**Hand-over after the visit: two-station pneumatic tissue bagger**

The customer is a start-up that places packing tables with small paper workshops. It wants a table at which two people weigh loose tissues, squeeze them and put them into ready-made bags. It expects to take 60 a year. The first five must be with users within ten weeks, and our cost should stay near €1,400 each.

**The pack**
- A stack weighs 0.1 to 0.5 kg, checked to 5 g. Its face is 200 mm long and 100 mm high, and it is up to 100 mm thick when loose.
- It needs about 400 N of squeeze, adjustable for softer paper, and must enter the bag no more than 70 mm thick.
- The bag measures 200 mm across when flat and needs 50 mm of support inside its mouth. The operator needs both hands for it while it fills.

**Duty**
- Up to four packs a minute at each station, about 400,000 a year, for five years.
- Dry indoor rooms with paper dust.

**The site**
- Air comes from a small compressor: 6 bar, 40 litres of free air a minute, through a 7.2 mm European quick coupling.
- The table must stand in a bay 1.1 m square, loose items on the floor apart, with moving parts at their furthest.
- The working surface should be 650 to 850 mm high. Two people must be able to lift the table, so 40 kg at most.

**Safety**
- Each operator needs an emergency stop within 300 mm of the bag.
- Hands must not be able to get caught in moving parts.

We are an ordinary machine builder. We have machining, sheet metal, tube, welding, woodwork, plastics and coating in house or nearby, and regular suppliers of castings, mouldings, extrusions, gears and standard components.

## Design

## What a springy stack asks for

The stack must be squeezed, held and moved into the bag while still squeezed. Each station therefore has a fixed wall, a press plate that closes on it, and a pusher that runs between them. Wall and plate continue past the table's edge as two blades, over which the bag is pulled.

The gap closes to 60 mm and opens by 50 mm, so a loose 100 mm stack enters a 110 mm gap. The pusher starts at the channel's entrance and travels 300 mm, to 1 mm short of the blades' tips, so practically the whole stack leaves the spout.

## Choices that fix the layout

| Question | Chosen | Alternative, and why it loses |
|---|---|---|
| Where the bags come out | Opposite long edges | Same edge: the channels are 425 mm apart, so the operators' shoulders meet |
| Press bore | 40 mm at 4 bar | 32 mm: 400 N after a tenth of seal loss needs 5.5 bar, which leaves the regulator little to work with |
| Pusher bore | 32 mm | 40 mm: about 5.4 litres a cycle for the strokes alone, or 43 l/min at eight packs, over the compressor's 40 |
| What guides the press plate | Profile rail under the top | Rod alone: overloaded, see below. Guided cylinder: dearer, and bearings at its front cap would sit 113 mm behind the plate's face, so paper drag adds 20 N m |

Each station is 418 mm deep from the press's rear foot to the wall's foot. Together they take 843 mm of the 1,000 mm table.

## The push must beat the squeeze

- **Press:** 1,257 mm² × 0.4 MPa = 502 N, or about 452 N after seals.
- **Drag:** 2 faces × 0.35 × 502 N = 351 N.
- **Pusher:** 804 mm² × 0.6 MPa = 482 N, or about 434 N after seals.

At 6 bar the press would give 753 N and the drag would be 527 N, which stalls the pusher. The presses therefore get their own 4 bar regulator, which also sets the squeeze for softer paper.

## A plate that reaches 194 mm past its rod

When a stack reaches the far spout's tip, its middle lies 94 mm beyond the press rod. That gives 502 N × 94 mm = 47 N m. Carried by the 16 mm rod alone, this is 117 MPa of bending in every cycle. It also puts about 1 kN on a bush 45 mm from the piston.

So a 15 mm steel arm passes from each plate through a slot in the top to two size 12 blocks, 90 mm apart on a rail. The rail is fixed to the frame's side rail, which runs inside the legs for this purpose. Each block sees an estimated 1.9 kN against a static rating of about 5.9 kN.

A boss on the rod floats by 1.5 mm to every side. Its heel pushes the plate and its clip pulls a bridge behind the plate. The rod passes no guiding moment, and cylinder and rail need no fine alignment. A rib ties bridge, web and lower flange together on the spout's side, where the blade's load enters.

## Blades that a bag slips over

The blades taper toward the tip. Their lower edges lie 1 mm under the table's face and hold the bag's rim out of the stack's way. Slots part each blade from the folded flanges.

On the far press plate, 80 mm of blade beyond the slots carries 201 N at 40 mm, or 8 N m. The remaining root is 99 × 3 mm, so the nominal stress is 54 MPa. A 2 mm sheet would see 122 MPa before any concentration at the slots.

S355 is chosen for misuse. A full 753 N on the last 50 mm gives about 280 MPa nominal, above the yield of S235.

## A pusher on a round rod

The rod can turn, so the 54 mm plate has 3 mm of room on each side and narrows to 46 mm at the top. Beyond the table it can hang slightly low. A 45° bevel on its lower edge and a ramp on the side band lift it back on to the top.

With the full push 12 mm above the rod's axis, the 8.4 mm thread relief sees 5.8 N m: 99 MPa of bending, or 108 MPa with the thrust itself.

## Pieces and processes at 60 a year

Nothing needs its own mould, die or casting pattern. That serves both the ten weeks and the cost aim.

| Pieces | Material | Process and what it asks |
|---|---|---|
| Walls, press plates | S355, 3 mm | Laser and bend; 6 mm inside radii, relief slots |
| Gussets, bridges, ribs | S235, 3 mm | Laser; gussets and ribs have a corner snipped to clear the bends |
| Guide arms | S355, 15 mm | Laser, then drilled |
| Pusher plates | S235, 4 mm | Laser, then bevelled |
| Frame | S235 tube, 25 × 1.2 mm | Sawn, drilled, welded, powder-coated |
| Regulator bracket | S235, 3 mm | Laser and bend; welded to a leg |
| Top | Faced MDF, 18 mm | Routed from both sides |
| Battens; bands | MDF; ABS | Cut from strip and glued on |
| Rod bosses | S235 hexagon | Turned, zinc-plated |
| Guide backings | S235 flat bar | Welded to the side rail, then grooved and tapped |
| Guide carriers | 6061-T6 flat bar | Sawn and milled |

Three pockets, 10 mm deep, take about 1.6 kg out of the top where nothing is fastened. Battens thicken its edge to 30 mm. Each press's thrust enters the board through four 10 mm sleeves sunk 7.5 mm: 502 N / (4 × 75 mm²) = 1.7 MPa.

## Air, hands and feet

Cylinders, feet, throttles, valves, fittings, rail guides and a 10 kg kitchen scale are bought. A detented hand valve works each press, and a pedal works each pusher, so both hands stay on the bag.

Air passes the filter-regulator, a venting shut-off, two latching stop valves in series and a soft start. Either stop vents all four drives. The 8 mm hoses of the pushers drop through holes in the top and run in saddles to the pedals. The low frame members lie at the ends and along the middle, so the operators' sides stay free for feet.

## Assembly and service

1. Weld and coat the frame, then fit rails, blocks and carriers.
2. Press the tee nuts into the top, glue on battens and bands, and screw it down from below.
3. Screw tees, soft start and press regulator under the top and hang the filter-regulator in its bracket. Then bolt on the walls and add the hand, stop and foot valves.
4. Give each cylinder its feet, throttles and plate on the bench.
5. Lower each press with its arm through the slot, slide it forward 50 mm, and fit sleeves and screws.
6. Tighten the arm screws with the plate on 2 mm shims, then push in the remaining hoses.

A cylinder comes off from above, a press once its arm screws are out, and the rail stays in place.

## Against the brief

The model below does not yet have the covers, mouth guards and interlocks asked for here, and no table may be released without them.

| Target | Verdict |
|---|---|
| Stack size and mass | Size met: 110 mm open gap for 100 mm, at least 208 mm of table ahead of the pusher's rod for 200 mm, walls at least 120 mm high for 100 mm. 0.5 kg adds only 5 N; 0.1 kg stays open, see the next row |
| 400 N squeeze, adjustable | Met only for stacks still over 60 mm thick under the full squeeze: about 452 N at 4 bar. Thinner ones get less, and 0.1 kg, 20 mm thick at 0.5 kg for 100 mm, gets none; ask the buyer whether they need it, as a gap under 20 mm takes a longer press stroke and another kind of pusher: the nuts on the present rod are about 18 mm over their corners |
| 70 mm thick at most | 60 mm between the closed faces, but only if the stack gives way that far; the far press blade's tip may give about 1.4 mm; to be tested. Measure stacks under 452 N: any still over 70 mm need more squeeze and a stronger pusher, for which 40 l/min of air is too little |
| Bag and 50 mm support | Met: at least 65 mm of full blade; 365 mm round the larger spout 50 mm from its tip, in a 400 mm mouth |
| Both hands free | Met: a detent holds the press's lever, and a pedal works the pusher |
| Four packs a minute | To be tested: the strokes take 3 s of the 15 s, and opening and shutting the cover takes more. Both stations share one scale, which leaves 7.5 s a weighing; if that holds them up, each needs its own |
| 40 l/min at 6 bar, 7.2 coupling | Met by estimate: about 3.7 litres for the strokes and 0.6 for the hoses, × 8 = 34 l/min |
| 1.1 m bay | Met: 925 × 1,000 mm with both pushers out |
| Surface height | Met: 750 mm, within 650 to 850 mm |
| 40 kg | Met by estimate: about 32 kg when the pieces are added up; weigh the first unit |
| 5 g weighing | Reads in 1 g steps; accuracy to be tested |
| Stop within 300 mm | Met: about 190 mm from the middle of the far spout's tip, the worse of the two |
| No caught hands | **Missed:** the channels are open and nothing interlocks pusher and press. Each station needs a hinged cover over channel and pusher that lets neither drive move while it is open, and a guard that keeps fingers out of the spout's mouth, open top and underside while no bag is on it. With the fixed covers named below, they must be worked out within the 6 l/min of air, 8 kg and 175 mm of bay beyond the pushers still free, and add cost |
| Five years, paper dust | To be tested, the arm's welds first |
| First five in ten weeks | Not shown: suppliers' dates and the time for the covers must be planned in; catalogue drives and no special tooling serve it |
| €1,400 | Not costed; plain cylinders, short rails, sheet and board serve it. Price it with covers and interlocks before release |

Of these weak spots I accept only the last:
- Behind a closed press the guide slot is open by 18 × 53 mm, so hands must stay off the cylinders' side. The returning arm could shear a finger there, so fixed covers above and below the top must close off slot and press rod.
- A short stack at the tip, with the press regulator wide open, could make a blade's root yield at its slots. That regulator needs a locked limit at 4 bar, which isn't in the model yet.
- The blades' tips end 91 mm (near) and 99 mm (far) above the table, so the top of a 100 mm stack stands above them. Try it with the real bags; if the stack drags them off, the blades must taper less.
- The stations are handed and their walls differ in height, 120 and 128 mm, so plates do not interchange.

design.py (build123d, millimetres) builds the pieces and their assembly, and ends with product, the parts list, where each made piece names the folder of its shop programs. Its other words: bodies: what moves as one, the first standing still; joins: how the copies of a body hold; joints: a tree, each at 0 in the pose drawn; holds_by: the pair that keeps a setting, or hand, or load; stops: copies that meet at the end of a range; loops: pins that close a linkage; followers: pushed along until they touch; springs: their two ends; cables: drawn only; order: each copy with the way it comes from, and how far; show: about six seconds of the product at work; along: threaded on before the wire is fixed; yearly: how many are made in a year; spec: the ratings, loads, sizes and flows of such a product; drives: what moves each axis; tools: tool points with their payload. Part 1 of 3:

FILE: design.py
"""Two-station pneumatic tissue bagger.

At each station a short cylinder squeezes a stack of tissues against a fixed wall,
and a long cylinder pushes it between two spout blades into a bag.
"""
import math
from types import SimpleNamespace

from build123d import *


# ---------------------------------------------------------------- table
TABLE_W, TABLE_D = 750, 1000
TABLE_Z = 750
BOARD_T, BAND_T, BAND_H = 18, 2, 30
BAND_RAMP = 1.5  # the side bands' top edge falls outward by this, and lifts a returning pusher on to the top
BOARD_W, BOARD_D, UNDER_Z = TABLE_W - 2 * BAND_T, TABLE_D - 2 * BAND_T, TABLE_Z - BOARD_T
BATTEN_W, END_BATTEN_W, BATTEN_T = 26, 15, BAND_H - BOARD_T  # battens double the edge; those at the sides carry the stop valves
END_BATTEN_L = BOARD_W - 2 * BATTEN_W
HOSE_D, HOSE_HOLE, HOSE_BEND = 8, 10, 27
PILOT_D, SMALL_PILOT_D, PILOT_DEPTH = 2.8, 2.2, 15.5
EDGE_PILOT_D, EDGE_PILOT_DEPTH, BAND_HOLE = 2.5, 23, 4
TOP_POCKETS = [(-50, -320, 300, 220), (5, 37.5, 300, 355), (5, 357.5, 300, 145)]  # x, y, wide, long: they lighten the top from below, where nothing is fastened
TOP_POCKET_DEPTH, TOP_POCKET_R = 10, 15

FRAME_W, FRAME_D, TUBE, TUBE_R = 610, 930, 25, 2.5
TUBE_WALL, PLUG_H, STRETCHER_Z, VENT_D, RAIL_HOLE, DRIVER_HOLE = 1.2, 5, 148, 4, 5, 11
LEG_L, CROSS_L, SIDE_L = UNDER_Z - PLUG_H, FRAME_W - 2 * TUBE, FRAME_D - 2 * TUBE
LEG_X, LEG_Y, RAIL_Z = (FRAME_W - TUBE) / 2, (FRAME_D - TUBE) / 2, UNDER_Z - TUBE / 2
LEGS = [(x, y) for y in (-LEG_Y, LEG_Y) for x in (-LEG_X, LEG_X)]
SIDE_X = 239  # the side rails run inside the legs, where they back the press guides
CROSS_SCREWS, SIDE_SCREWS = (-180, 180), (-370, -110, 180, 390)  # clear of the screws from above
TOP_SCREWS = [(x, y) for y in (-LEG_Y, LEG_Y) for x in CROSS_SCREWS] + [(hand * SIDE_X, hand * y) for hand in (-1, 1) for y in SIDE_SCREWS]

# ---------------------------------------------------------------- cylinders
G18 = SimpleNamespace(name="G1/8", d=9.73, pitch=0.907, drill=8.8, length=6, depth=8)  # ISO 228 G1/8; stud and full thread of the port to ISO 16030
G14 = SimpleNamespace(name="G1/4", d=13.16, pitch=1.337, drill=11.8, length=8, depth=11)  # ISO 228 G1/4, likewise

# Bought cylinders of the SC tie-rod series, bores 32 and 40, on their supplier's LB feet.
PUSHER = SimpleNamespace(
    name="Pusher", bore=32, stroke=300, out=0, speed=300, bar=6, barrel=36, ring=29.5, side=45, square=33, nose=28, boss=24,
    rod=12, tip=47, thread=10, thread_l=22, flats=10, stem=8, seat=9, cushion=16, cushion_l=21,
    port=G18, port_x=3.5, height=28, foot_w=48, foot_l=30, foot_hole=20.5, foot_pitch=33, foot_bore=7,
    elbow=SimpleNamespace(body=13, high=15, hexagon=11, knob=7.5, slot=0.8, top=31, socket_z=9, reach=23))
PRESS = SimpleNamespace(
    name="Press", bore=40, stroke=50, out=50, speed=100, bar=4, barrel=45, ring=37.5, side=50, square=37, nose=32, boss=29,
    rod=16, tip=52, thread=12, thread_l=24, flats=14, stem=10, seat=12, cushion=20, cushion_l=23,
    port=G14, port_x=5, height=30, foot_w=53, foot_l=35, foot_hole=23.5, foot_pitch=36, foot_bore=10.5,
    elbow=SimpleNamespace(body=17, high=18, hexagon=14, knob=9.5, slot=0, top=37, socket_z=11, reach=24))
BAR = PUSHER.bar
CAP_L, CAP_R, NOSE_L, LEAD_IN, EDGE_BREAK = 27.5, 2.5, 15, 0.5, 0.3
SPIGOT_L, SPIGOT_PLAY, CHAMBER_END, CHAMBER_GAP = 6, 0.1, 19, 1
RING_CORD, RING_GROOVE_W, RING_GROOVE_DEPTH, RING_Z = 1.5, 2, 1.15, -3
CUSHION_GROOVE, CUSHION_SEAL_H = (-4.5, -0.5), 3
BUSH_L, BUSH_WALL = 14, 1.5
GLAND_GROOVE, GLAND_SEAL_H, GLAND_LAND, GLAND_MOUTH = (34.5, 40), 4, 0.5, 2  # the rod seal snaps into a closed groove
PORT_Z = 14
PORT_PASSAGE, PORT_RUN_OUT = 5, 2
NEEDLE_X, NEEDLE_Z, NEEDLE_CROWN, NEEDLE_KEY = 7.5, 7, 5.5, 2.5
NEEDLE_HEAD, NEEDLE_CROWN_L, NEEDLE_LIP = 6.5, 1.6, 0.6  # the well's mouth is rolled in over the head, which keeps the needle captive
NEEDLE_THREAD, NEEDLE_PITCH, NEEDLE_SEAT, BYPASS_D = 4, 0.5, 2, 1.5
NEEDLE_WELL, NEEDLE_TAPPED, BYPASS_DEPTH, NEEDLE_DRILLED = 6, 11, 12, 13.5  # depths under the cap's top
NEEDLE_HEAD_L, NEEDLE_GROOVE, NEEDLE_ROOT, NEEDLE_KEY_L = 4.5, (-3.7, -2.3), 4.9, 2
NEEDLE_MALE, NEEDLE_RELIEF, NEEDLE_SHANK, NEEDLE_L = (-5.7, -10), 3.2, 2.6, 15.5
RECESS_DEPTH, RECESS_WALL, RECESS_LUG, RECESS_R = 6, 2, 7, 1.5
TIE_THREAD, TIE_WIRE, TIE_THREAD_L, TIE_GRIP, M6_CLEAR = 6, 5.25, 12, 6.5, 6.6
TIE_NUT_D, TIE_NUT_L, TIE_NUT_KEY, TIE_NUT_KEY_L, TIE_WELL_D, TIE_WELL_L = 9, 19, 6.1, 2.5, 9.4, 19.5  # lengths
PISTON_L, PISTON_PLAY, PISTON_HUB = 26, 0.6, 0.5
LIP_GROOVE_W, LIP_GROOVE_DEPTH, LIP_GROOVE_Z = 4, 4, 8.5
WEAR_W, WEAR_T, SEAL_L, ROD_SEAL_L, WIPER_L = 8, 1.5, 3.5, 5, 2
ROD_PITCH, FLATS_L, RELIEF_W, RELIEF_DEPTH, RELIEF_R = 1.25, 7, 2.5, 0.8, 0.6
ROD_PLAY = 0.04  # f8 over the chrome
SEAT_PLAY, SEAT_END, STEM_THREAD = 0.04, -21, (-39, -24)  # from the piston's front face
SLEEVE_FLANGE, SLEEVE_PLAY, SLEEVE_TAPER = 3, 0.2, (3, 0.8)
COARSE = {3: 0.5, 5: 0.8, 6: 1, 8: 1.25, 10: 1.5}
FOOT_T, FOOT_BEND, FOOT_H, FOOT_R, FOOT_NOSE_PLAY = 3, 3, 21, 3, 0.5
WALL_WASHER = SimpleNamespace(bore=6.6, d=22, t=2)  # ISO 7094
FOOT_WASHER = SimpleNamespace(bore=5.3, d=22, t=1.5)
BUTTON_HEADS = {5: (9.5, 2.75, 3), 6: (10.5, 3.3, 4)}  # ISO 7380: across, high, key
CAP_HEADS = {3: (5.5, 2.5), 6: (10, 5)}  # ISO 4762: across, key
# The feet are screwed through the top into tee nuts, which are sunk clear of rails and battens; shear sleeves dowel the presses' feet to it
TEE_NUT = SimpleNamespace(thread=5, barrel=6.5, long=9, flange=17, t=1.2, pocket=18, sunk=2)
SHEAR_SLEEVE = SimpleNamespace(bore=5.3, d=10, t=10, sunk=7.5)

# ---------------------------------------------------------------- stations
PLATE_T, PLATE_BEND = 3, 6  # the blades have no rib and need 3 mm S355, which folds no tighter than this
FLANGE_L, BLADE_DROP, BLADE_UNDER, CORNER_R = 220, 29, 1, 5  # a blade's lower edge lies under the table's face, and holds the bag's rim out of the stack's way
LOWER_RELIEF_W, UPPER_RELIEF_W, BLADE_EAR_R = 12, 6, 3  # a slot parts each bend from the blade; its round end is widest where the stack bends the root most
SPOUT_OVER = 1
WALL_FOOT, LIP_W, FLOOR_GAP, CLOSED_GAP = 67, 21, 2, 60
PRESS_START, WALL_START, PRESS_REACH = TABLE_W / 2 - FLANGE_L, 39, 113  # the last two from a cylinder's front cap
WALL_BOLTS = [(x, y) for x in (50, 170) for y in (30, 54)]
GUSSETS, GUSSET_W, GUSSET_H, GUSSET_SNIPE = (32, 188), 60, 80, 8  # ribs behind the wall, beside its bolts
RIB_W, RIB_H, RIB_SNIPE, RIB_LAND = LIP_W - PLATE_T, 100, PLATE_BEND + 1, 4.5  # a rib behind the bridge's edge toward the spout, set in by a land for its weld
PUSHER_W, PUSHER_H, PUSHER_T, PUSHER_R, PUSHER_BACK = 54, 76, 4, 8, 36  # 3 of room on each side takes up the play of cylinders, feet and boss
PUSHER_TOP_W, PUSHER_HEEL_R = 46, 3  # turned with its rod until a heel touches the top, it still enters the channel
PUSHER_HEEL_W, PUSHER_HIP = 50, 16  # it is widest above the bends and their slots, so that no heel can meet a blade's root
PUSHER_RAMP_L, PUSHER_RAMP = 3, 45  # its lower edge is bevelled at the back, and rides up the band's ramp
BOSS_HEX, BOSS_PROUD = 22, 11  # the nut on the bridge is one piece with the boss behind it
BOSS_SHANK, BOSS_HEEL, BOSS_CORE, BOSS_TAPPED = 18, 15, 10.8, 27
BOSS_FLOAT, BOSS_PLAY = 1.5, 0.5  # the boss floats in the bridge: to every side, and along the rod
BOSS_CLIP = SimpleNamespace(bore=15, d=29, t=1.5, mouth=12.6, groove=1.55)  # DIN 6799
BOSS_L, BOSS_GROOVE = BOSS_PROUD + LIP_W, BOSS_PROUD + PLATE_T + BOSS_PLAY
M10_NUT_H = 5

NEAR = SimpleNamespace(name="near", hand=1, y=-175, cap_x=111, press_x=277, high=120, bridge=112, holes=[(-137, -339), (-11, -339)], valve_y=-390)
FAR = SimpleNamespace(name="far", hand=-1, y=250, cap_x=-120, press_x=-267, high=128, bridge=100, holes=[(130, 396), (1, 396)], valve_y=31)
STATIONS = [NEAR, FAR]
STACK_L, STACK_H = 200, 100  # the face of a stack of tissues

# ---------------------------------------------------------------- press guides
# Each press plate stands on an arm that passes a slot under its rod, and rides on two blocks of a profile rail beneath the top
GUIDE = SimpleNamespace(long=195, w=12, h=8, pitch=25, holes=8, bore=3.5, well=6, well_l=4.5)  # MGN12 rail
BLOCK = SimpleNamespace(long=45.4, body=32.4, w=27, top=13, gap=3, square=20, tapped=3.5)  # MGN12H block
BLOCK_SPAN, BLOCK_PLAY, GUIDE_DROP = 90, 0.05, 4  # the last under the side rail's middle
GUIDE_THREAD, GUIDE_SCREW_L, GUIDE_TIP_HOLE, REGISTER_PLAY = 3, 8, 4, 0.3
BACKING_W, BACKING_T, BACKING_GROOVE = 20, 4, 0.5
BACKING_PINS, BACKING_PIN_D, BACKING_PIN_L, BACKING_PIN_SUNK = (-75, 75), 3, 6, 0.3  # they place the backing for welding
CARRIER_L, CARRIER_W, CARRIER_T, CARRIER_LIP, CARRIER_GRIP, CARRIER_WELL, CARRIER_SCREW_L, M3_CLEAR = 120, 30, 11, 1, 7, 6.5, 10, 3.4
ARM_T, ARM_TONGUE, ARM_PLAY, ARM_R, ARM_THREAD, ARM_SCREW_L, ARM_EDGE = 15, 11, 0.3, 3, 6, 25, 10
SLOT_SIDE, SLOT_END, SLOT_R, SLOT_ROOF, SLOT_GAP = 1.5, 3, 3.5, 4, 1  # room round the arm; its toe runs on under a roof of board
GUIDE_Y, GUIDE_Z = (NEAR.y - FAR.y) / 2, RAIL_Z - GUIDE_DROP  # the first along a side rail
GUIDE_HOLES = [(k - (GUIDE.holes - 1) / 2) * GUIDE.pitch for k in range(GUIDE.holes)]
BACKING_HOLES = [*[(x, GUIDE_TIP_HOLE) for x in GUIDE_HOLES], *[(x, BACKING_PIN_D + REGISTER_PLAY) for x in BACKING_PINS]]  # in the side rail's outer wall
BLOCKS = (-BLOCK_SPAN / 2, BLOCK_SPAN / 2)
BLOCK_HOLES = [(x * BLOCK.square / 2, y * BLOCK.square / 2) for x in (-1, 1) for y in (-1, 1)]
CARRIER_HOLES = [(block + x, y) for block in BLOCKS for x, y in BLOCK_HOLES]
ARM_X = SIDE_X + TUBE / 2 + BACKING_T - BACKING_GROOVE + BLOCK.top + CARRIER_T + ARM_T / 2
ARM_HEEL, ARM_TOE = LIP_W + PLATE_T, PRESS.stroke  # behind and ahead of the press plate's face
ARM_SCREWS = (ARM_EDGE - ARM_HEEL, (ARM_TOE - ARM_HEEL) / 2, ARM_TOE - ARM_EDGE)
CARRIER_AHEAD = GUIDE_Y + PRESS.stroke / 2 - NEAR.y + CLOSED_GAP / 2
SLOT_W, SLOT_L = ARM_T + 2 * SLOT_SIDE, ARM_HEEL + PRESS.stroke + 2 * SLOT_END

# ---------------------------------------------------------------- air supply
SOCKET_D, SOCKET_BORE, SOCKET_DEPTH, COLLAR_L, PASSAGE = 14, 8.1, 13, 4, 5
FITTING_L, COLLAR_NECK, GUIDE_RING_T = 15, 11, 1.2
TEE_ARM, TEE_SCREW, CLIP_HOLE = 22, 11, 3.3
LINE_ARM, LINE_KNOB_X, LINE_GAUGE_X, LINE_GAUGE_DROP, LINE_GAUGE_STUD = 34, -11, 14, 30, 5  # valves that lie in a hose
STOP_Y, STOP_DROP, STOP_W, STOP_H, STOP_L, STOP_NECK_L = 110, 24, 44, 28, 48, 12
STOP_PORT_X, STOP_OUTLET_Z, STOP_SCREW, STOP_FLANGE_T, STOP_SPOOL, MUSHROOM_D = 12, -17, 29, 3, (-29, 4), 40
VALVE_W, VALVE_L, VALVE_H, VALVE_Z = 22, 51, 35, TABLE_Z - 1.5
VALVE_CAP_L, VALVE_HEAD_L, OUTLET_Y, EXHAUST_Y = 7, 29, 10.5, 17
VALVE_SCREWS, VALVE_SCREW_Z = (-9.4, 9.4), -9.5
SPOOL_D, SPOOL_NECK, SPOOL_PITCH, SPOOL_PORT, SPOOL_HALF = 8, 4, 7, 3.5, 22
LEVER_Y, LEVER_ARM, LEVER_SWING, LEVER_L, KNOB_D = -36, 14, 30, 29, 26
PEDAL_L, PEDAL_W, PEDAL_WALL, PEDAL_SWING = 150, 56, 3, 12.5
PEDAL_PIVOT, PEDAL_LUG, PEDAL_SPOOL_X, PEDAL_PORT_Z, PEDAL_SPRING_X = (8, 0, 77), 5, 40, 42, 72
GUARD_W, GUARD_H, GUARD_FROM, GUARD_L, GUARD_R = 136, 160, 30, 140, 25
PEDAL_PORTS = [(-12, PEDAL_PORT_Z), (12, PEDAL_PORT_Z - 11), (12, PEDAL_PORT_Z + 11)]  # supply, push, return
PEDAL_ROOF, SPOOL_FOOT = PEDAL_PIVOT[2] + PEDAL_LUG, PEDAL_PORT_Z + SPOOL_PITCH / 2 - SPOOL_HALF
BRACKET_W, BRACKET_L, BRACKET_H, BRACKET_HOLE, BRACKET_HOLE_X, BRACKET_Z = 46, 54, 40, 30.5, 30, 620
REGULATOR_W, REGULATOR_H, REGULATOR_NECK, SHUT_OFF_L, SHUT_OFF_TRAVEL = 40, 36, 30, 50, 8
NECK_H, PANEL_NUT_H, SHUT_OFF_STEM, SHUT_OFF_HEX = 12, 7, 16, (6, 12)
BOWL_D, BOWL_THREAD_L, SPINDLE_D, SHUT_OFF_PORTS = 34, 8, 8, (20, 32.5)
SADDLES, SADDLE_SCREW, SADDLE_T, SADDLE_PITCH = [(140, -280), (-180, -90)], 23, 2, 10

# ---------------------------------------------------------------- kitchen scale
SCALE_AT, SCALE_R, SCALE_NOSE, SCALE_NOSE_W, SCALE_CORNER = (104, 69), 80, 152, 155, 18
SCALE_FOOT, SCALE_SEAM, SCALE_H, SCALE_WALL, SCALE_CREASE, SCALE_SLOPE = 1.5, 8, 26, 2, 78, 5
PLATTER_D, PLATTER_Z, PLATTER_H, PLATTER_HUB = 142, 37, 9, 22
PANEL_L, PANEL_W, PANEL_X, PANEL_Y, PANEL_T = 54, 67, 37, 38, 0.8
DISPLAY_L, DISPLAY_W = 22, 56
KEY_L, KEY_W, KEY_SLANT, KEYS = 17, 11, -55, (14, 30, 46)
BEAM, BEAM_L, BEAM_X, BEAM_Z = 12, 78, -28, 6  # strain-gauge beam
AA_D, AA_L, BAY_X, BAY_W, BAY_L, BAY_WALL, TAB_TOP = 14.5, 50.5, 53, 30, 52, 1.2, 21  # bay for two AA cells
SCALE_BOARD = (36, 136, 1.2)
SCALE_FLOOR, CONTACT_T = SCALE_FOOT + SCALE_WALL, (BAY_L - AA_L) / 2
CELLS_X, CONTACT_Y = (BAY_X - BAY_W / 4, BAY_X + BAY_W / 4), (BAY_L - CONTACT_T) / 2

ON_FLOOR = (Align.CENTER, Align.CENTER, Align.MIN)
HANGING = (Align.CENTER, Align.CENTER, Align.MAX)


# ================================================================ sizes that follow from others
def barrel_length(c):
    return c.stroke + PISTON_L + 2 * SPIGOT_L


def tie_rod_length(c):
    return barrel_length(c) + 2 * (CAP_L - TIE_WELL_L + TIE_GRIP)


def tie_places(c):
    return [(x * c.square / 2, y * c.square / 2) for y in (-1, 1) for x in (-1, 1)]


def rod_tip(c):
    """From the piston's front face."""
    return c.stroke + SPIGOT_L + CAP_L + c.tip


def piston_z(c):
    """The piston's front face, from the front cap's outer face."""
    return c.out - c.stroke - SPIGOT_L - CAP_L


def drill_point(d):
    return d / 2 / math.tan(math.radians(59))


def thrust(c, bar):
    return math.floor(bar / 10 * math.pi * c.bore ** 2 / 4)


def wall_start(s):
    """From the middle of the table."""
    return abs(s.cap_x) + WALL_START


def spout_tip(s):
    """From the middle of the table."""
    return abs(s.cap_x) + PUSHER_BACK + PUSHER_T + PUSHER.stroke + SPOUT_OVER


# ================================================================ sketches
def half_section(points, plane=Plane.XZ):
    """An outline of (radius, height), to revolve."""
    with BuildSketch(plane) as sketch:
        with BuildLine():
            Polyline(*points, close=True)
        make_face()
    return sketch.sketch


def ring_section(inner, outer, z0, z1):
    return half_section([(inner / 2, z0), (outer / 2, z0), (outer / 2, z1), (inner / 2, z1)])


def hexagon(across, z):
    with BuildSketch(Plane.XY.offset(z)) as sketch:
        RegularPolygon(across / 2, 6, major_radius=False)
    return sketch.sketch


def recess_outline(c):
    """The rear cap's hollow, between its four tie-rod lugs."""
    with BuildSketch() as sketch:
        Rectangle(c.side - 2 * RECESS_WALL, c.side - 2 * RECESS_WALL)
        with GridLocations(c.square + 2 * RECESS_LUG, c.square + 2 * RECESS_LUG, 2, 2):
            RectangleRounded(4 * RECESS_LUG, 4 * RECESS_LUG, RECESS_LUG, mode=Mode.SUBTRACT)
        fillet([v for v in sketch.vertices() if max(abs(v.X), abs(v.Y)) > c.side / 2 - RECESS_WALL - 0.1], RECESS_R)
    return sketch.sketch


def angle_section(long, high):
    """A bent strip with its heel at the origin."""
    with BuildSketch() as sketch:
        Polygon((0, 0), (long, 0), (long, FOOT_T), (FOOT_T, FOOT_T), (FOOT_T, high), (0, high), align=None)
        fillet(sketch.vertices().sort_by_distance((FOOT_T, FOOT_T, 0))[0], FOOT_BEND)
        fillet(sketch.vertices().sort_by_distance((0, 0, 0))[0], FOOT_BEND + FOOT_T)
    return sketch.sketch


def web_outline(high, long, under, hand):
    """The flat between a channel's two bends, and the tapered spout blade over which the bag is pulled; the blade reaches `under` the lower flange."""
    bend, ear, top_ear = PLATE_T + PLATE_BEND, FLANGE_L + LOWER_RELIEF_W, FLANGE_L + UPPER_RELIEF_W
    outline = [(0, bend), (ear, bend), (ear, -under), (long, -under), (long, high - BLADE_DROP), (top_ear, high - PLATE_T), (top_ear, high - bend), (0, high - bend)]
    with BuildSketch() as sketch:
        Polygon(*[(hand * x, z) for x, z in outline][::hand], align=None)
        fillet([v for v in sketch.vertices() if abs(v.X) > ear + 1], CORNER_R)
        fillet([sketch.vertices().sort_by_distance((hand * x, z, 0))[0] for x, z in ((ear, -under), (top_ear, high - PLATE_T))], BLADE_EAR_R)
        for wide, z in ((LOWER_RELIEF_W, 0), (UPPER_RELIEF_W, high)):
            with Locations((hand * (FLANGE_L + wide / 2), z)):
                SlotCenterToCenter(2 * bend, wide, rotation=90, mode=Mode.SUBTRACT)
    return sketch.sketch


def spool_outline(end):
    """Four lands of a 5/2 spool, along z about its middle; end continues it past the last land."""
    land, neck = SPOOL_D / 2 - 0.02, SPOOL_NECK / 2
    inner, outer, last = (SPOOL_PITCH - 3) / 2 + SPOOL_PITCH / 2, (SPOOL_PITCH + 3) / 2 + SPOOL_PITCH / 2, SPOOL_HALF - 2.5
    half = [(neck, inner), (land, inner), (land, outer), (neck, outer), (neck, last), (land, last)]
    return [(0, -SPOOL_HALF), (land, -SPOOL_HALF), *[(r, -z) for r, z in half[::-1]], *half, *end]


def scale_outline(inset, z):
    r, nose, half = SCALE_R - inset, SCALE_NOSE - inset, SCALE_NOSE_W / 2 - inset
    with BuildSketch(Plane.XY.offset(z)) as sketch:
        with BuildLine():
            ThreePointArc((0, r), (-r, 0), (0, -r))
            TangentArc((0, -r), (nose, -half), tangent=(1, 0))
            Line((nose, -half), (nose, half))
            TangentArc((0, r), (nose, half), tangent=(1, 0))
        make_face()
        fillet(sketch.vertices().group_by(Axis.X)[-1], SCALE_CORNER - inset)
    return sketch.sketch


# ================================================================ places
def cylinder_place(c, x, y, way):
    """On the axis at the front cap's outer face: z along the rod, y up."""
    return Plane((x, y, TABLE_Z + c.height), Vector(0, 0, 1).cross(Vector(way)), way).location


def pusher_at(s, headings):
    way = (s.hand, 0, 0)
    return SimpleNamespace(c=PUSHER, joint=f"{s.name} pusher", way=way, headings=headings, at=cylinder_place(PUSHER, s.cap_x, s.y, way))


def press_at(s, headings):
    way = (0, 1, 0)
    return SimpleNamespace(c=PRESS, joint=f"{s.name} press", way=way, headings=headings,
                           at=cylinder_place(PRESS, s.press_x, s.y - CLOSED_GAP / 2 - PRESS_REACH, way))


# headings: where the front and the rear throttle elbow point, in degrees from +x
PUSHERS = [pusher_at(NEAR, (-108, -70)), pusher_at(FAR, (42, 138))]
PRESSES = [press_at(NEAR, (-25, 32)), press_at(FAR, (208, 156))]
CYLINDERS = PUSHERS + PRESSES


def caps(unit):
    """Front and rear cap: each on its inner face, with z pointing outward."""
    return [unit.at * Pos(0, 0, -CAP_L), unit.at * Pos(0, 0, -CAP_L - barrel_length(unit.c)) * Rot(0, 180, 0)]


def piston_place(unit):
    return unit.at * Pos(0, 0, piston_z(unit.c))


def lip_seals(unit):
    return [piston_place(unit) * Pos(0, 0, -PISTON_L / 2) * Rot(0, turn, 0) * Pos(0, 0, LIP_GROOVE_Z - LIP_GROOVE_W / 2) for turn in (0, 180)]


def needles(unit):
    return [cap * Pos(side * NEEDLE_X, unit.c.side / 2, NEEDLE_Z) * Rot(-90, 0, 0) for cap, side in zip(caps(unit), (1, -1))]


def elbows(unit):
    return [Pos((cap * Pos(-side * unit.c.port_x, unit.c.side / 2, PORT_Z)).position) * Rot(0, 0, heading)
            for cap, side, heading in zip(caps(unit), (1, -1), unit.headings)]


def feet(unit):
    return [cap * Pos(0, -unit.c.height, CAP_L) for cap in caps(unit)]


def foot_holes(unit):
    """On the table's face."""
    return [(foot * Pos(side * unit.c.foot_pitch / 2, 0, unit.c.foot_hole)).position for foot, sides in zip(feet(unit), ((-1, 1), (1, -1))) for side in sides]


def wall_place(s):
    return Pos(s.hand * wall_start(s), s.y + CLOSED_GAP / 2, TABLE_Z)


def rib_place(s):
    x = s.press_x + s.hand * ((s.bridge - PLATE_T) / 2 - RIB_LAND)
    return Pos(x - PLATE_T / 2, s.y - CLOSED_GAP / 2 - PLATE_T, TABLE_Z + FLOOR_GAP + PLATE_T) * Plane.YZ.location


def side_rail_place(s):
    return Pos(s.hand * SIDE_X, 0, RAIL_Z) * Rot(0, 0, 90 * s.hand)


def guide_place(s):
    """In the middle of the guide rail's underside: z toward the table's edge, y up."""
    return side_rail_place(s) * Pos(GUIDE_Y, BACKING_GROOVE - BACKING_T - TUBE / 2, -GUIDE_DROP) * Rot(90, 0, 0)


def carrier_place(s):
    """On the two blocks' faces: z toward the table's edge, x the way that the press shuts."""
    return guide_place(s) * Rot(0, 0, 90 - 90 * s.hand) * Pos(PRESS.stroke / 2, 0, BLOCK.top)


SLOTS = [(s.hand * ARM_X, s.y - CLOSED_GAP / 2 + SLOT_END - SLOT_L / 2, SLOT_W, SLOT_L) for s in STATIONS]
TOE_GROOVES = [(x, y + ARM_TOE / 2, wide, long + ARM_TOE) for x, y, wide, long in SLOTS]
FOOT_SCREWS = [(p.X, p.Y) for unit in CYLINDERS for p in foot_holes(unit)]
SLEEVED_SCREWS = [(p.X, p.Y) for unit in PRESSES for p in foot_holes(unit)]
WALL_SCREWS = [(wall_place(s).position.X + s.hand * x, wall_place(s).position.Y + y) for s in STATIONS for x, y in WALL_BOLTS]
VALVES = [Pos(s.hand * (TABLE_W + VALVE_W) / 2, s.valve_y, VALVE_Z) * Rot(0, 0, 90 + 90 * s.hand) for s in STATIONS]
EDGE_PILOTS = [(s.hand * BOARD_W / 2, s.valve_y + y, VALVE_Z + VALVE_SCREW_Z - TABLE_Z) for s in STATIONS for y in VALVE_SCREWS]
PEDALS = [Pos(330, -100, 0), Pos(-415, -450, 0) * Rot(0, 0, -105)]
*TEES, SOFT_START, PRESS_REGULATOR = [Pos(x, y, UNDER_Z - SOCKET_D / 2) * Rot(0, 0, turn) for x, y, turn in (
    (180, 180, 90), (180, -40, 90), (-190, FAR.valve_y, -90), (180, 290, 90), (180, 70, 90))]  # main, press and pedal tee come first
TEE_SCREWS = [tuple((p * Pos(x, TEE_SCREW)).position)[:2] for p in (*TEES, SOFT_START, PRESS_REGULATOR) for x in (-TEE_SCREW, TEE_SCREW)]
SIDE_BATTENS = [Pos(s.hand * (BOARD_W - BATTEN_W) / 2, 0, UNDER_Z - BATTEN_T / 2) * Rot(0, 0, 90 * s.hand) for s in STATIONS]
BATTEN_PILOTS = [(side * STOP_SCREW - STOP_Y, 0) for side in (-1, 1)]
STOPS = [strip * Pos(-STOP_Y, 0, -BATTEN_T / 2 - STOP_DROP) * Rot(90, 0, 0) for strip in SIDE_BATTENS]  # z toward the operator, y up
STOP_SCREWS = [tuple((strip * Pos(*pilot)).position)[:2] for strip in SIDE_BATTENS for pilot in BATTEN_PILOTS]
STOP_EXHAUST = Pos(0, -STOP_H / 2, STOP_OUTLET_Z - SPOOL_PITCH) * Rot(90, 0, 0)
SADDLE_SCREWS = [(x + side * SADDLE_SCREW, y) for x, y in SADDLES for side in (-1, 1)]
REGULATOR = Pos(FRAME_W / 2 + BRACKET_HOLE_X, LEG_Y, BRACKET_Z)
INLET, OUTLET = [REGULATOR * Pos(0, side * REGULATOR_W / 2, -REGULATOR_H / 2) * Rot(-90 * side, 0, 0) for side in (1, -1)]
SHUT_OFF_OUTLET = OUTLET * Pos(0, 0, SHUT_OFF_L)
VALVE_CAP_SCREWS = [Pos(0, VALVE_L / 2, z) * Rot(-90, 0, 0) for z in (-12, 12)]  # of the hand valve
GAUGE = Pos(REGULATOR_W / 2, 0, -REGULATOR_H / 2) * Rot(0, 90, 0)
LINE_GAUGE = Pos(LINE_GAUGE_X, 0, -SOCKET_D / 2)
SCALE = Pos(*SCALE_AT, TABLE_Z)
SCALE_DESK = Pos(SCALE_CREASE, 0, SCALE_H) * Rot(0, SCALE_SLOPE, 0)


def valve_ports(valve):
    """Supply, outlet by the head, outlet by the end cap."""
    return [valve * Pos(0, 0, -VALVE_H / 2) * Rot(180, 0, 0), *[valve * Pos(0, y, VALVE_H / 2) for y in (-OUTLET_Y, OUTLET_Y)]]


def pedal_ports(pedal):
    return [pedal * Pos(0, y, z) * Rot(0, -90, 0) for y, z in PEDAL_PORTS]


def tee_ports(tee):
    """The two ends of the run, and the branch."""
    return [tee * Rot(0, 0, turn) * Rot(0, 90, 0) * Pos(0, 0, TEE_ARM) for turn in (0, 180, 90)]


def line_ports(valve):
    """Inlet and outlet."""
    return [valve * Rot(0, turn, 0) * Pos(0, 0, LINE_ARM) for turn in (90, -90)]


def stop_ports(stop):
    """Inlet and outlet, both at the back."""
    return [stop * Pos(x, 0, -STOP_L) * Rot(180, 0, 0) for x in (STOP_PORT_X, -STOP_PORT_X)]


def elbow_socket(c):
    return Pos(c.elbow.reach, 0, c.elbow.socket_z) * Rot(0, 90, 0)


FITTINGS = [*[p for valve in VALVES for p in valve_ports(valve)], *[p for pedal in PEDALS for p in pedal_ports(pedal)], SHUT_OFF_OUTLET,
            *[p for stop in STOPS for p in stop_ports(stop)]]


# ================================================================ table
def frame_tube(length, holes=(), vent=False, side_holes=()):
    with BuildPart() as tube:
        with BuildSketch(Plane.YZ):
            RectangleRounded(TUBE, TUBE, TUBE_R)
            RectangleRounded(TUBE - 2 * TUBE_WALL, TUBE - 2 * TUBE_WALL, TUBE_R - TUBE_WALL, mode=Mode.SUBTRACT)
        extrude(amount=length / 2, both=True)
        for x in holes:
            with Locations((x, 0, 0)):
                Cylinder(RAIL_HOLE / 2, TUBE, mode=Mode.SUBTRACT)
                Cylinder(DRIVER_HOLE / 2, TUBE / 2, align=HANGING, mode=Mode.SUBTRACT)  # head and driver pass the lower wall
        if vent:
            Cylinder(VENT_D / 2, TUBE / 2, align=HANGING, mode=Mode.SUBTRACT)
        for x, d in side_holes:
            with Locations(Pos(GUIDE_Y + x, 0, -GUIDE_DROP) * Rot(90, 0, 0)):
                Cylinder(d / 2, TUBE / 2, align=ON_FLOOR, mode=Mode.SUBTRACT)
    return tube.part


def make_frame_post():
    return frame_tube(LEG_L)


def make_cross_rail():
    return frame_tube(CROSS_L, CROSS_SCREWS)


def make_side_rail():
    return frame_tube(SIDE_L, SIDE_SCREWS, side_holes=BACKING_HOLES)


def make_stretcher():
    return frame_tube(CROSS_L, vent=True)


def make_spine():
    return frame_tube(SIDE_L, vent=True)


def make_tube_plug():
    with BuildPart() as plug:
        with BuildSketch():
            RectangleRounded(TUBE, TUBE, TUBE_R)
        extrude(amount=PLUG_H)
        with BuildSketch(Plane.XY.offset(PLUG_H)):
            RectangleRounded(TUBE - 2 * TUBE_WALL, TUBE - 2 * TUBE_WALL, TUBE_R - TUBE_WALL)
            Rectangle(17, 17, mode=Mode.SUBTRACT)
        extrude(amount=14)
    return plug.part


def make_table_top():
    with BuildPart() as top:
        Box(BOARD_W, BOARD_D, BOARD_T, align=HANGING)
        with Locations(*NEAR.holes, *FAR.holes):
            Hole(HOSE_HOLE / 2)
        with Locations(*WALL_SCREWS):
            Hole(M6_CLEAR / 2)
        with Locations(*[Pos(x, y, -BOARD_T) * Rot(180, 0, 0) for x, y in FOOT_SCREWS]):
            CounterBoreHole(TEE_NUT.barrel / 2, TEE_NUT.pocket / 2, TEE_NUT.sunk)
        with Locations(*SLEEVED_SCREWS):
            Hole(SHEAR_SLEEVE.d / 2, SHEAR_SLEEVE.sunk)
        for d, places in ((PILOT_D, TOP_SCREWS + STOP_SCREWS), (SMALL_PILOT_D, TEE_SCREWS + SADDLE_SCREWS)):
            with Locations(*[(x, y, -BOARD_T) for x, y in places]):
                Cylinder(d / 2, PILOT_DEPTH, align=ON_FLOOR, mode=Mode.SUBTRACT)
        with Locations(*EDGE_PILOTS):
            Cylinder(EDGE_PILOT_D / 2, 2 * EDGE_PILOT_DEPTH, rotation=(0, 90, 0), mode=Mode.SUBTRACT)
        for pockets, r, depth in ((SLOTS, SLOT_R, BOARD_T), (TOE_GROOVES, SLOT_R, BOARD_T - SLOT_ROOF), (TOP_POCKETS, TOP_POCKET_R, TOP_POCKET_DEPTH)):
            with BuildSketch(Plane.XY.offset(-BOARD_T)):
                for x, y, wide, long in pockets:
                    with Locations((x, y)):
                        RectangleRounded(wide, long, r)
            extrude(amount=depth, mode=Mode.SUBTRACT)
    return top.part


def batten(length, wide, pilots=()):
    with BuildPart() as strip:
        Box(length, wide, BATTEN_T)
        for pilot in pilots:
            with Locations(pilot):
                Hole(PILOT_D / 2)
    return strip.part


def make_side_batten():
    return batten(BOARD_D, BATTEN_W, BATTEN_PILOTS)


def make_end_batten():
    return batten(END_BATTEN_L, END_BATTEN_W)


def band_holes(s):
    """Along the side band and up from its middle: where the hand valve's screws pass."""
    return [(s.valve_y + y, VALVE_Z + VALVE_SCREW_Z - TABLE_Z + BAND_H / 2) for y in VALVE_SCREWS]


def band_section(hand):
    """Across and up. A side band's top edge is a ramp that falls away from the board; an end band, of no hand, is square."""
    y, z = BAND_T / 2, BAND_H / 2
    return [(-y, -z), (y, -z), (y, z - BAND_RAMP * (hand < 0)), (-y, z - BAND_RAMP * (hand > 0))]


def edge_band(length, hand=0, holes=()):
    with BuildPart() as band:
        with BuildSketch(Plane.YZ):
            Polygon(*band_section(hand), align=None)
        extrude(amount=length / 2, both=True)
        for x, z in holes:
            with Locations(Pos(x, 0, z) * Rot(90, 0, 0)):
                Hole(BAND_HOLE / 2)
    return band.part


def make_end_band():
    return edge_band(TABLE_W)


def make_right_band():
    return edge_band(BOARD_D, NEAR.hand, band_holes(NEAR))


def make_left_band():
    return edge_band(BOARD_D, FAR.hand, band_holes(FAR))


def make_regulator_bracket():
    with BuildPart() as bracket:
        extrude(Plane.XZ * angle_section(BRACKET_L, BRACKET_H), BRACKET_W / 2, both=True)
        fillet(bracket.edges().filter_by(Axis.Z).group_by(Axis.X)[-1], FOOT_R)
        fillet(bracket.edges().filter_by(Axis.X).group_by(Axis.Z)[-1], FOOT_R)
        with Locations((BRACKET_HOLE_X, 0, FOOT_T)):
            Hole(BRACKET_HOLE / 2)
    return bracket.part


# ================================================================ stations
def wall_sizes(s):
    return SimpleNamespace(high=s.high, long=spout_tip(s) - wall_start(s), under=BLADE_UNDER, foot=WALL_FOOT, hand=s.hand, back=1, bolts=WALL_BOLTS, notches=())


def press_plate_sizes(s):
    return SimpleNamespace(high=s.high - FLOOR_GAP, long=spout_tip(s) - PRESS_START, under=BLADE_UNDER + FLOOR_GAP, foot=LIP_W, hand=s.hand, back=-1,
                           bolts=(), notches=(ARM_X - PRESS_START,))


def channel(c):
    """A C-section that runs out in a spout blade. Its working face is y = 0, and its flanges point to the side c.back."""
    t = PLATE_T
    outline = [(0, 0), (c.foot, 0), (c.foot, t), (t, t), (t, c.high - t), (LIP_W, c.high - t), (LIP_W, c.high), (0, c.high)]
    with BuildPart() as folded:
        with BuildSketch(Plane.YZ) as section:
            Polygon(*[(c.back * y, z) for y, z in outline][::c.back], align=None)
            fillet([v for v in section.vertices() if abs(abs(v.X) - t) < 0.01], PLATE_BEND)
            fillet([v for v in section.vertices() if abs(v.X) < 0.01], PLATE_BEND + t)
        extrude(amount=FLANGE_L, dir=(c.hand, 0, 0))
        fillet([e for e in folded.edges().filter_by(Axis.Z) if abs(e.center().Y) > LIP_W - 1], CORNER_R)
        extrude(Plane.XZ * web_outline(c.high, c.long, c.under, c.hand), t, dir=(0, c.back, 0))
        for x, y in c.bolts:
            with Locations((c.hand * x, c.back * y, 0)):
                Cylinder(M6_CLEAR / 2, t, align=ON_FLOOR, mode=Mode.SUBTRACT)
        for x in c.notches:  # through the lower flange and its bend, for the guide arm
            with Locations((c.hand * x, c.back * c.foot / 2, 0)):
                Box(ARM_T + ARM_PLAY, c.foot, ARM_TONGUE, align=ON_FLOOR, mode=Mode.SUBTRACT)
    return folded.part


def make_near_wall():
    return channel(wall_sizes(NEAR))


def make_far_wall():
    return channel(wall_sizes(FAR))


def make_near_press_plate():
    return channel(press_plate_sizes(NEAR))


def make_far_press_plate():
    return channel(press_plate_sizes(FAR))


def make_gusset():
    snipe = GUSSET_SNIPE
    with BuildPart() as gusset:
        with BuildSketch():
            Polygon((snipe, 0), (GUSSET_W, 0), (GUSSET_W, snipe), (snipe, GUSSET_H), (0, GUSSET_H), (0, snipe), align=None)
        extrude(amount=PLATE_T)
    return gusset.part


def bridge(s):
    """Spans the press plate's two flanges; the rod boss passes it freely."""
    with BuildPart() as plate:
        with BuildSketch():
            with Locations((0, FLOOR_GAP - PRESS.height)):
                Rectangle(s.bridge, s.high - FLOOR_GAP, align=(Align.CENTER, Align.MIN))
            Circle(BOSS_SHANK / 2 + BOSS_FLOAT, mode=Mode.SUBTRACT)
        extrude(amount=PLATE_T)
    return plate.part


def make_near_bridge():
    return bridge(NEAR)


def make_far_bridge():
    return bridge(FAR)


def make_bridge_rib():
    """Ties bridge, lower flange and web together where the blade's load enters the bridge. x = 0 lies on the web and y = 0 on the flange."""
    with BuildPart() as rib:
        with BuildSketch():
            Polygon((-RIB_W, 0), (-RIB_SNIPE, 0), (0, RIB_SNIPE), (0, RIB_H), (-RIB_W, RIB_H), align=None)
        extrude(amount=PLATE_T)
    return rib.part


def boss_crown():
    """The cone that takes the corners off the hexagon, as on a nut."""
    r, run = BOSS_HEX / 2 - LEAD_IN, 3
    return [(r, 0), (r + run, run * math.tan(math.radians(30)))]


def boss_shank():
    """From the heel to the back of the hexagon."""
    return [(BOSS_HEEL / 2, BOSS_L), (BOSS_SHANK / 2, BOSS_L - (BOSS_SHANK - BOSS_HEEL) / 2), (BOSS_SHANK / 2, BOSS_PROUD - BOSS_PLAY)]


def make_rod_boss():
    """A floating joint on the press's rod: its greased heel pushes the press plate, and its clip draws the bridge back."""
    crown = boss_crown()
    with BuildPart() as boss:
        extrude(hexagon(BOSS_HEX, 0), BOSS_PROUD - BOSS_PLAY)
        revolve(half_section([*crown, (crown[1][0], 0)]), Axis.Z, mode=Mode.SUBTRACT)
        revolve(half_section([(0, BOSS_L), *boss_shank(), (0, BOSS_PROUD - BOSS_PLAY)]), Axis.Z)
        revolve(ring_section(BOSS_CLIP.bore, BOSS_HEX, BOSS_GROOVE, BOSS_GROOVE + BOSS_CLIP.groove), Axis.Z, mode=Mode.SUBTRACT)
        Hole(BOSS_CORE / 2)
        Cylinder(PRESS.thread / 2, BOSS_TAPPED, align=ON_FLOOR, mode=Mode.SUBTRACT)
        Cone(PRESS.thread / 2 + EDGE_BREAK, PRESS.thread / 2, EDGE_BREAK, align=ON_FLOOR, mode=Mode.SUBTRACT)
    return boss.part


def make_boss_clip():
    """Its mouth opens toward +x."""
    c = BOSS_CLIP
    with BuildPart() as clip:
        with BuildSketch():
            Circle(c.d / 2)
            Circle(c.bore / 2, mode=Mode.SUBTRACT)
            Rectangle(c.d, c.mouth, align=(Align.MIN, Align.CENTER), mode=Mode.SUBTRACT)
        extrude(amount=c.t)
    return clip.part


def make_guide_arm():
    """Welded into the press plate's notch, with the bridge on its step. Its toe closes the slot in the channel's floor while the press is open.
    x = 0 is the plate's face and y = 0 the table's."""
    low, toe, top = GUIDE_Z - TABLE_Z - ARM_EDGE, -SLOT_ROOF - SLOT_GAP, FLOOR_GAP + ARM_TONGUE
    with BuildPart() as arm:
        with BuildSketch() as side:
            Polygon((-ARM_HEEL, low), (ARM_TOE, low), (ARM_TOE, toe), (0, toe), (0, top), (-LIP_W, top), (-LIP_W, FLOOR_GAP), (-ARM_HEEL, FLOOR_GAP), align=None)
            fillet([v for v in side.vertices() if v.Y < 0], ARM_R)
        extrude(amount=ARM_T)
        with Locations(*[(x, low + ARM_EDGE) for x in ARM_SCREWS]):
            Hole(M6_CLEAR / 2)
    return arm.part


def make_guide_carrier():
    """Ties the two blocks together and takes the arm; z = 0 lies on the blocks, between two lips."""
    with BuildPart() as carrier:
        with Locations((0, 0, CARRIER_T)):
            Box(CARRIER_L, CARRIER_W, CARRIER_T + CARRIER_LIP, align=HANGING)
        Box(CARRIER_L, BLOCK.w + REGISTER_PLAY, CARRIER_LIP, align=HANGING, mode=Mode.SUBTRACT)
        with Locations(*[(x, y, CARRIER_T) for x, y in CARRIER_HOLES]):
            CounterBoreHole(M3_CLEAR / 2, CARRIER_WELL / 2, CARRIER_T - CARRIER_GRIP)
        with Locations(*[(x - CARRIER_AHEAD, 0) for x in ARM_SCREWS]):
            Hole(ARM_THREAD / 2)
    return carrier.part


def make_guide_backing():
    """Stitched to a side rail along both its corners; the guide rail's groove, whose floor is z = 0, is milled and tapped after welding."""
    with BuildPart() as strip:
        with Locations((0, GUIDE_DROP - TUBE_R, BACKING_GROOVE)):
            Box(GUIDE.long, BACKING_W, BACKING_T, align=HANGING)
        Box(GUIDE.long, GUIDE.w + REGISTER_PLAY, BACKING_GROOVE, align=ON_FLOOR, mode=Mode.SUBTRACT)
        with Locations(*[(x, 0) for x in GUIDE_HOLES]):
            Hole(GUIDE_THREAD / 2)
        with Locations(*[(x, 0) for x in BACKING_PINS]):
            Hole(BACKING_PIN_D / 2)
    return strip.part


def make_backing_pin():
    with BuildPart() as pin:
        Cylinder(BACKING_PIN_D / 2, BACKING_PIN_L, align=ON_FLOOR)
        chamfer(pin.edges().filter_by(GeomType.CIRCLE), EDGE_BREAK)
    return pin.part


def make_guide_rail():
    """Its raceways are left off"""
    with BuildPart() as rail:
        Box(GUIDE.long, GUIDE.w, GUIDE.h, align=ON_FLOOR)
        chamfer(rail.edges(), EDGE_BREAK)
        with Locations(*[(x, 0, GUIDE.h) for x in GUIDE_HOLES]):
            CounterBoreHole(GUIDE.bore / 2, GUIDE.well / 2, GUIDE.well_l)
    return rail.part


def make_guide_block():
    """Steel body between two end caps with wipers; z = 0 is its mounting face. Its balls are left off"""
    high = BLOCK.top - BLOCK.gap
    with BuildPart() as block:
        Box(BLOCK.body, BLOCK.w, high, align=HANGING)
        with Locations((0, 0, -LEAD_IN)):
            Box(BLOCK.long, BLOCK.w - 2 * LEAD_IN, high - LEAD_IN, align=HANGING)
        with Locations((0, 0, GUIDE.h + BLOCK_PLAY - BLOCK.top)):
            Box(BLOCK.long, GUIDE.w + 2 * BLOCK_PLAY, GUIDE.h, align=HANGING, mode=Mode.SUBTRACT)
        with Locations(*BLOCK_HOLES):
            Hole(GUIDE_THREAD / 2, BLOCK.tapped)
    return block.part

def make_pusher_plate():
    low = FLOOR_GAP - PUSHER.height
    side = [(PUSHER_HEEL_W / 2, low), (PUSHER_W / 2, low + PUSHER_HIP), (PUSHER_TOP_W / 2, low + PUSHER_H)]
    with BuildPart() as plate:
        with BuildSketch() as face:
            Polygon(*side, *[(-x, y) for x, y in side[::-1]], align=None)
            fillet(face.vertices().group_by(Axis.Y)[-1], PUSHER_R)
            fillet(face.vertices().group_by(Axis.Y)[0], PUSHER_HEEL_R)
            Circle(PUSHER.thread / 2 + 0.25, mode=Mode.SUBTRACT)
        extrude(amount=PUSHER_T)
        with BuildSketch(Plane.YZ):
            Polygon((low, 0), (low + PUSHER_RAMP_L * math.tan(math.radians(PUSHER_RAMP)), 0), (low, PUSHER_RAMP_L), align=None)
        extrude(amount=PUSHER_W, both=True, mode=Mode.SUBTRACT)
    return plate.part


# ================================================================ cylinders, bought complete
def spigot_outline(c):
    r = (c.bore - SPIGOT_PLAY) / 2
    return [(r - LEAD_IN, -SPIGOT_L), (r, LEAD_IN - SPIGOT_L), (r, 0)]


def end_cap(c, front):
    """z = 0 is the face that the barrel bears on; the port and the cushion needle are in the top, +y."""
    side, top = 1 if front else -1, c.side / 2
    tapped, drilled = c.port.depth, c.port.depth + PORT_RUN_OUT
    core, lip = NEEDLE_THREAD - NEEDLE_PITCH, NEEDLE_CROWN / 2 + 0.1
    port = [(0, 0), (c.port.d / 2, 0), (c.port.d / 2, -tapped), (c.port.drill / 2, -tapped), (c.port.drill / 2, -drilled),
            (PORT_PASSAGE / 2, -drilled), (PORT_PASSAGE / 2, 3 - top), (0, 3 - top)]
    needle = [(0, 0), (lip, 0), (lip, -NEEDLE_LIP), (NEEDLE_HEAD / 2, -NEEDLE_LIP), (NEEDLE_HEAD / 2, -NEEDLE_WELL), (NEEDLE_THREAD / 2, -NEEDLE_WELL),
              (NEEDLE_THREAD / 2, -NEEDLE_TAPPED), (core / 2, -NEEDLE_TAPPED), (core / 2, -NEEDLE_DRILLED),
              (NEEDLE_SEAT / 2, -NEEDLE_DRILLED - drill_point(core - NEEDLE_SEAT)), (NEEDLE_SEAT / 2, 2 - top), (0, 2 - top)]
    with BuildPart() as cap:
        with BuildSketch():
            RectangleRounded(c.side, c.side, CAP_R)
        extrude(amount=CAP_L)
        revolve(half_section([(0, -SPIGOT_L), *spigot_outline(c), (0, 0)]), Axis.Z)
        if front:
            with Locations((0, 0, CAP_L)):
                Cylinder(c.nose / 2, NOSE_L, align=ON_FLOOR)
            chamfer(cap.edges().group_by(Axis.Z)[-1], 2 * LEAD_IN)
            seat = c.rod / 2 + BUSH_WALL
            revolve(half_section([(0, CHAMBER_END), (seat + LEAD_IN, CHAMBER_END), (seat, CHAMBER_END + LEAD_IN),
                                  (seat, CHAMBER_END + BUSH_L), (0, CHAMBER_END + BUSH_L)]), Axis.Z, mode=Mode.SUBTRACT)
            revolve(ring_section(0, c.rod + 2 * GLAND_LAND, CHAMBER_END, GLAND_GROOVE[0]), Axis.Z, mode=Mode.SUBTRACT)
            revolve(ring_section(0, c.rod + 2 * GLAND_SEAL_H, *GLAND_GROOVE), Axis.Z, mode=Mode.SUBTRACT)
            revolve(ring_section(0, c.rod + 2 * GLAND_MOUTH, GLAND_GROOVE[1], CAP_L + NOSE_L), Axis.Z, mode=Mode.SUBTRACT)
            chamfer(cap.edges().group_by(Axis.Z)[-1].sort_by(SortBy.LENGTH)[0], LEAD_IN)
        else:
            with BuildSketch(Plane.XY.offset(CAP_L)):
                add(recess_outline(c))
                Circle(c.boss / 2, mode=Mode.SUBTRACT)
            extrude(amount=-RECESS_DEPTH, mode=Mode.SUBTRACT)
            fillet([e for e in cap.edges().group_by(Axis.Z)[-1] if e.is_closed], RECESS_R)
        revolve(ring_section(c.bore - 2 * RING_GROOVE_DEPTH, c.bore, RING_Z - RING_GROOVE_W / 2, RING_Z + RING_GROOVE_W / 2), Axis.Z, mode=Mode.SUBTRACT)
        revolve(ring_section(0, c.cushion + 2 * CHAMBER_GAP, -SPIGOT_L, CHAMBER_END), Axis.Z, mode=Mode.SUBTRACT)
        revolve(ring_section(0, c.cushion + 2 * CUSHION_SEAL_H, *CUSHION_GROOVE), Axis.Z, mode=Mode.SUBTRACT)
        with Locations(*[(x, y, CAP_L) for x, y in tie_places(c)]):
            CounterBoreHole(M6_CLEAR / 2, TIE_WELL_D / 2, TIE_WELL_L)
        for outline, mouth in ((port, (-side * c.port_x, top, PORT_Z)), (needle, (side * NEEDLE_X, top, NEEDLE_Z))):
            revolve(half_section(outline, Plane(mouth)), Axis(mouth, (0, 1, 0)), mode=Mode.SUBTRACT)
        with Locations((side * NEEDLE_X, top - BYPASS_DEPTH, NEEDLE_Z)):  # trapped air reaches the needle this way
            Cylinder(BYPASS_D / 2, NEEDLE_Z + SPIGOT_L, align=HANGING, mode=Mode.SUBTRACT)
    return cap.part


def make_pusher_front_cap():
    return end_cap(PUSHER, True)


def make_pusher_rear_cap():
    return end_cap(PUSHER, False)


def make_press_front_cap():
    return end_cap(PRESS, True)


def make_press_rear_cap():
    return end_cap(PRESS, False)


def barrel(c):
    r, outer, long = c.bore / 2, c.barrel / 2, barrel_length(c)
    with BuildPart() as tube:
        revolve(half_section([(r + LEAD_IN, 0), (outer, 0), (outer, long), (r + LEAD_IN, long), (r, long - 3 * LEAD_IN), (r, 3 * LEAD_IN)]), Axis.Z)
    return tube.part


def make_pusher_barrel():
    return barrel(PUSHER)


def make_press_barrel():
    return barrel(PRESS)


def tie_rod(c):
    long = tie_rod_length(c)
    with BuildPart() as rod:
        Cylinder(TIE_WIRE / 2, long, align=ON_FLOOR)
        with Locations((0, 0, 0), (0, 0, long - TIE_THREAD_L)):
            Cylinder(TIE_THREAD / 2, TIE_THREAD_L, align=ON_FLOOR)
    return rod.part


def make_pusher_tie_rod():
    return tie_rod(PUSHER)


def make_press_tie_rod():
    return tie_rod(PRESS)


def make_sleeve_nut():
    """Takes the tie rod from below and a mounting screw from above."""
    with BuildPart() as nut:
        Cylinder(TIE_NUT_D / 2, TIE_NUT_L, align=ON_FLOOR)
        chamfer(nut.edges().group_by(Axis.Z)[-1], EDGE_BREAK)
        Hole(TIE_THREAD / 2)
        extrude(hexagon(TIE_NUT_KEY, TIE_NUT_L), -TIE_NUT_KEY_L, mode=Mode.SUBTRACT)
    return nut.part


def rod_ends(c):
    """The stem that carries the piston and the threaded tip: each outline from its end to the ground length."""
    r, seat, stem, thread = (c.rod - ROD_PLAY) / 2, (c.seat - SEAT_PLAY) / 2, c.stem / 2, c.thread / 2
    tail, tip = STEM_THREAD[0], rod_tip(c)
    neck = tip - c.thread_l
    return ([(stem - 1, tail), (stem, tail + 1), (stem, SEAT_END - 1), (seat, SEAT_END), (seat, SLEEVE_FLANGE),
             (r - LEAD_IN, SLEEVE_FLANGE), (r, SLEEVE_FLANGE + LEAD_IN)],
            [(thread - 1, tip), (thread, tip - 1), (thread, neck), (r - LEAD_IN, neck), (r, neck - 3 * LEAD_IN)])


def piston_rod(c):
    """z = 0 is the piston's front face."""
    stem, tip = rod_ends(c)
    neck = rod_tip(c) - c.thread_l
    with BuildPart() as rod:
        revolve(half_section([(0, stem[0][1]), *stem, *tip[::-1], (0, tip[0][1])]), Axis.Z)
        revolve(ring_section(c.thread - 2 * RELIEF_DEPTH, c.thread, neck, neck + RELIEF_W), Axis.Z, mode=Mode.SUBTRACT)
        fillet(rod.edges().filter_by(GeomType.CIRCLE).filter_by_position(Axis.Z, neck - 0.1, neck + RELIEF_W + 0.1).group_by(SortBy.RADIUS)[0], RELIEF_R)
        with Locations(*[(side * (c.flats + c.rod) / 2, 0, neck) for side in (-1, 1)]):  # spanner flats
            Box(c.rod, c.rod, FLATS_L, align=HANGING, mode=Mode.SUBTRACT)
    return rod.part


def make_pusher_rod():
    return piston_rod(PUSHER)


def make_press_rod():
    return piston_rod(PRESS)


def piston_half(c):
    """From a face (z = 0) inward. The raised hub lets air behind the piston when it lies against a cap."""
    r, hub = (c.bore - PISTON_PLAY) / 2, c.cushion / 2 + 3
    return [(hub, 0), (hub + PISTON_HUB, -PISTON_HUB), (r - LEAD_IN, -PISTON_HUB), (r, -PISTON_HUB - LEAD_IN)]


def piston_grooves(c):
    """Root diameter, from, to: lip seal, wear ring, lip seal."""
    grooves = ((LIP_GROOVE_DEPTH, LIP_GROOVE_Z, LIP_GROOVE_W), (WEAR_T, 0, WEAR_W + 0.2), (LIP_GROOVE_DEPTH, -LIP_GROOVE_Z, LIP_GROOVE_W))
    return [(c.bore - 2 * depth, z - (PISTON_L + w) / 2, z - (PISTON_L - w) / 2) for depth, z, w in grooves]


def piston(c):
    half = piston_half(c)
    with BuildPart() as disc:
        revolve(half_section([(c.seat / 2, 0), *half, *[(r, -PISTON_L - z) for r, z in half[::-1]], (c.seat / 2, -PISTON_L)]), Axis.Z)
        for root, z0, z1 in piston_grooves(c):
            revolve(ring_section(root, c.bore, z0, z1), Axis.Z, mode=Mode.SUBTRACT)
        CounterSinkHole(c.seat / 2 + RING_GROOVE_DEPTH, c.seat / 2 + RING_GROOVE_DEPTH + LEAD_IN, RING_GROOVE_W, 90)
    return disc.part


def make_pusher_piston():
    return piston(PUSHER)


def make_press_piston():
    return piston(PRESS)


def cushion_outline(c):
    """From the tapered end that enters the cushion seal to the piston."""
    return [(c.cushion / 2 - SLEEVE_TAPER[1], c.cushion_l), (c.cushion / 2, c.cushion_l - SLEEVE_TAPER[0]), (c.cushion / 2, 0)]


def cushion_sleeve(c):
    """Its flange is clamped between the rod's shoulder and the piston."""
    with BuildPart() as sleeve:
        revolve(half_section([(0, c.cushion_l), *cushion_outline(c), (0, 0)]), Axis.Z)
        with Locations((0, 0, c.cushion_l)):
            CounterBoreHole((c.seat + SLEEVE_PLAY) / 2, c.rod / 2, c.cushion_l - SLEEVE_FLANGE)
    return sleeve.part


def make_pusher_cushion_sleeve():
    return cushion_sleeve(PUSHER)


def make_press_cushion_sleeve():
    return cushion_sleeve(PRESS)


def cushion_nut(c):
    """Clamps the piston, locked with thread adhesive, and is the rear cushion sleeve."""
    with BuildPart() as nut:
        revolve(half_section([(0, c.cushion_l), *cushion_outline(c), (0, 0)]), Axis.Z)
        Hole(c.stem / 2)
    return nut.part


def make_pusher_cushion_nut():
    return cushion_nut(PUSHER)


def make_press_cushion_nut():
    return cushion_nut(PRESS)


def rod_bush(c):
    with BuildPart() as bush:
        revolve(ring_section(c.rod, c.rod + 2 * BUSH_WALL, 0, BUSH_L), Axis.Z)
        chamfer(bush.edges().filter_by(GeomType.CIRCLE), EDGE_BREAK)
    return bush.part


def make_pusher_bush():
    return rod_bush(PUSHER)


def make_press_bush():
    return rod_bush(PRESS)
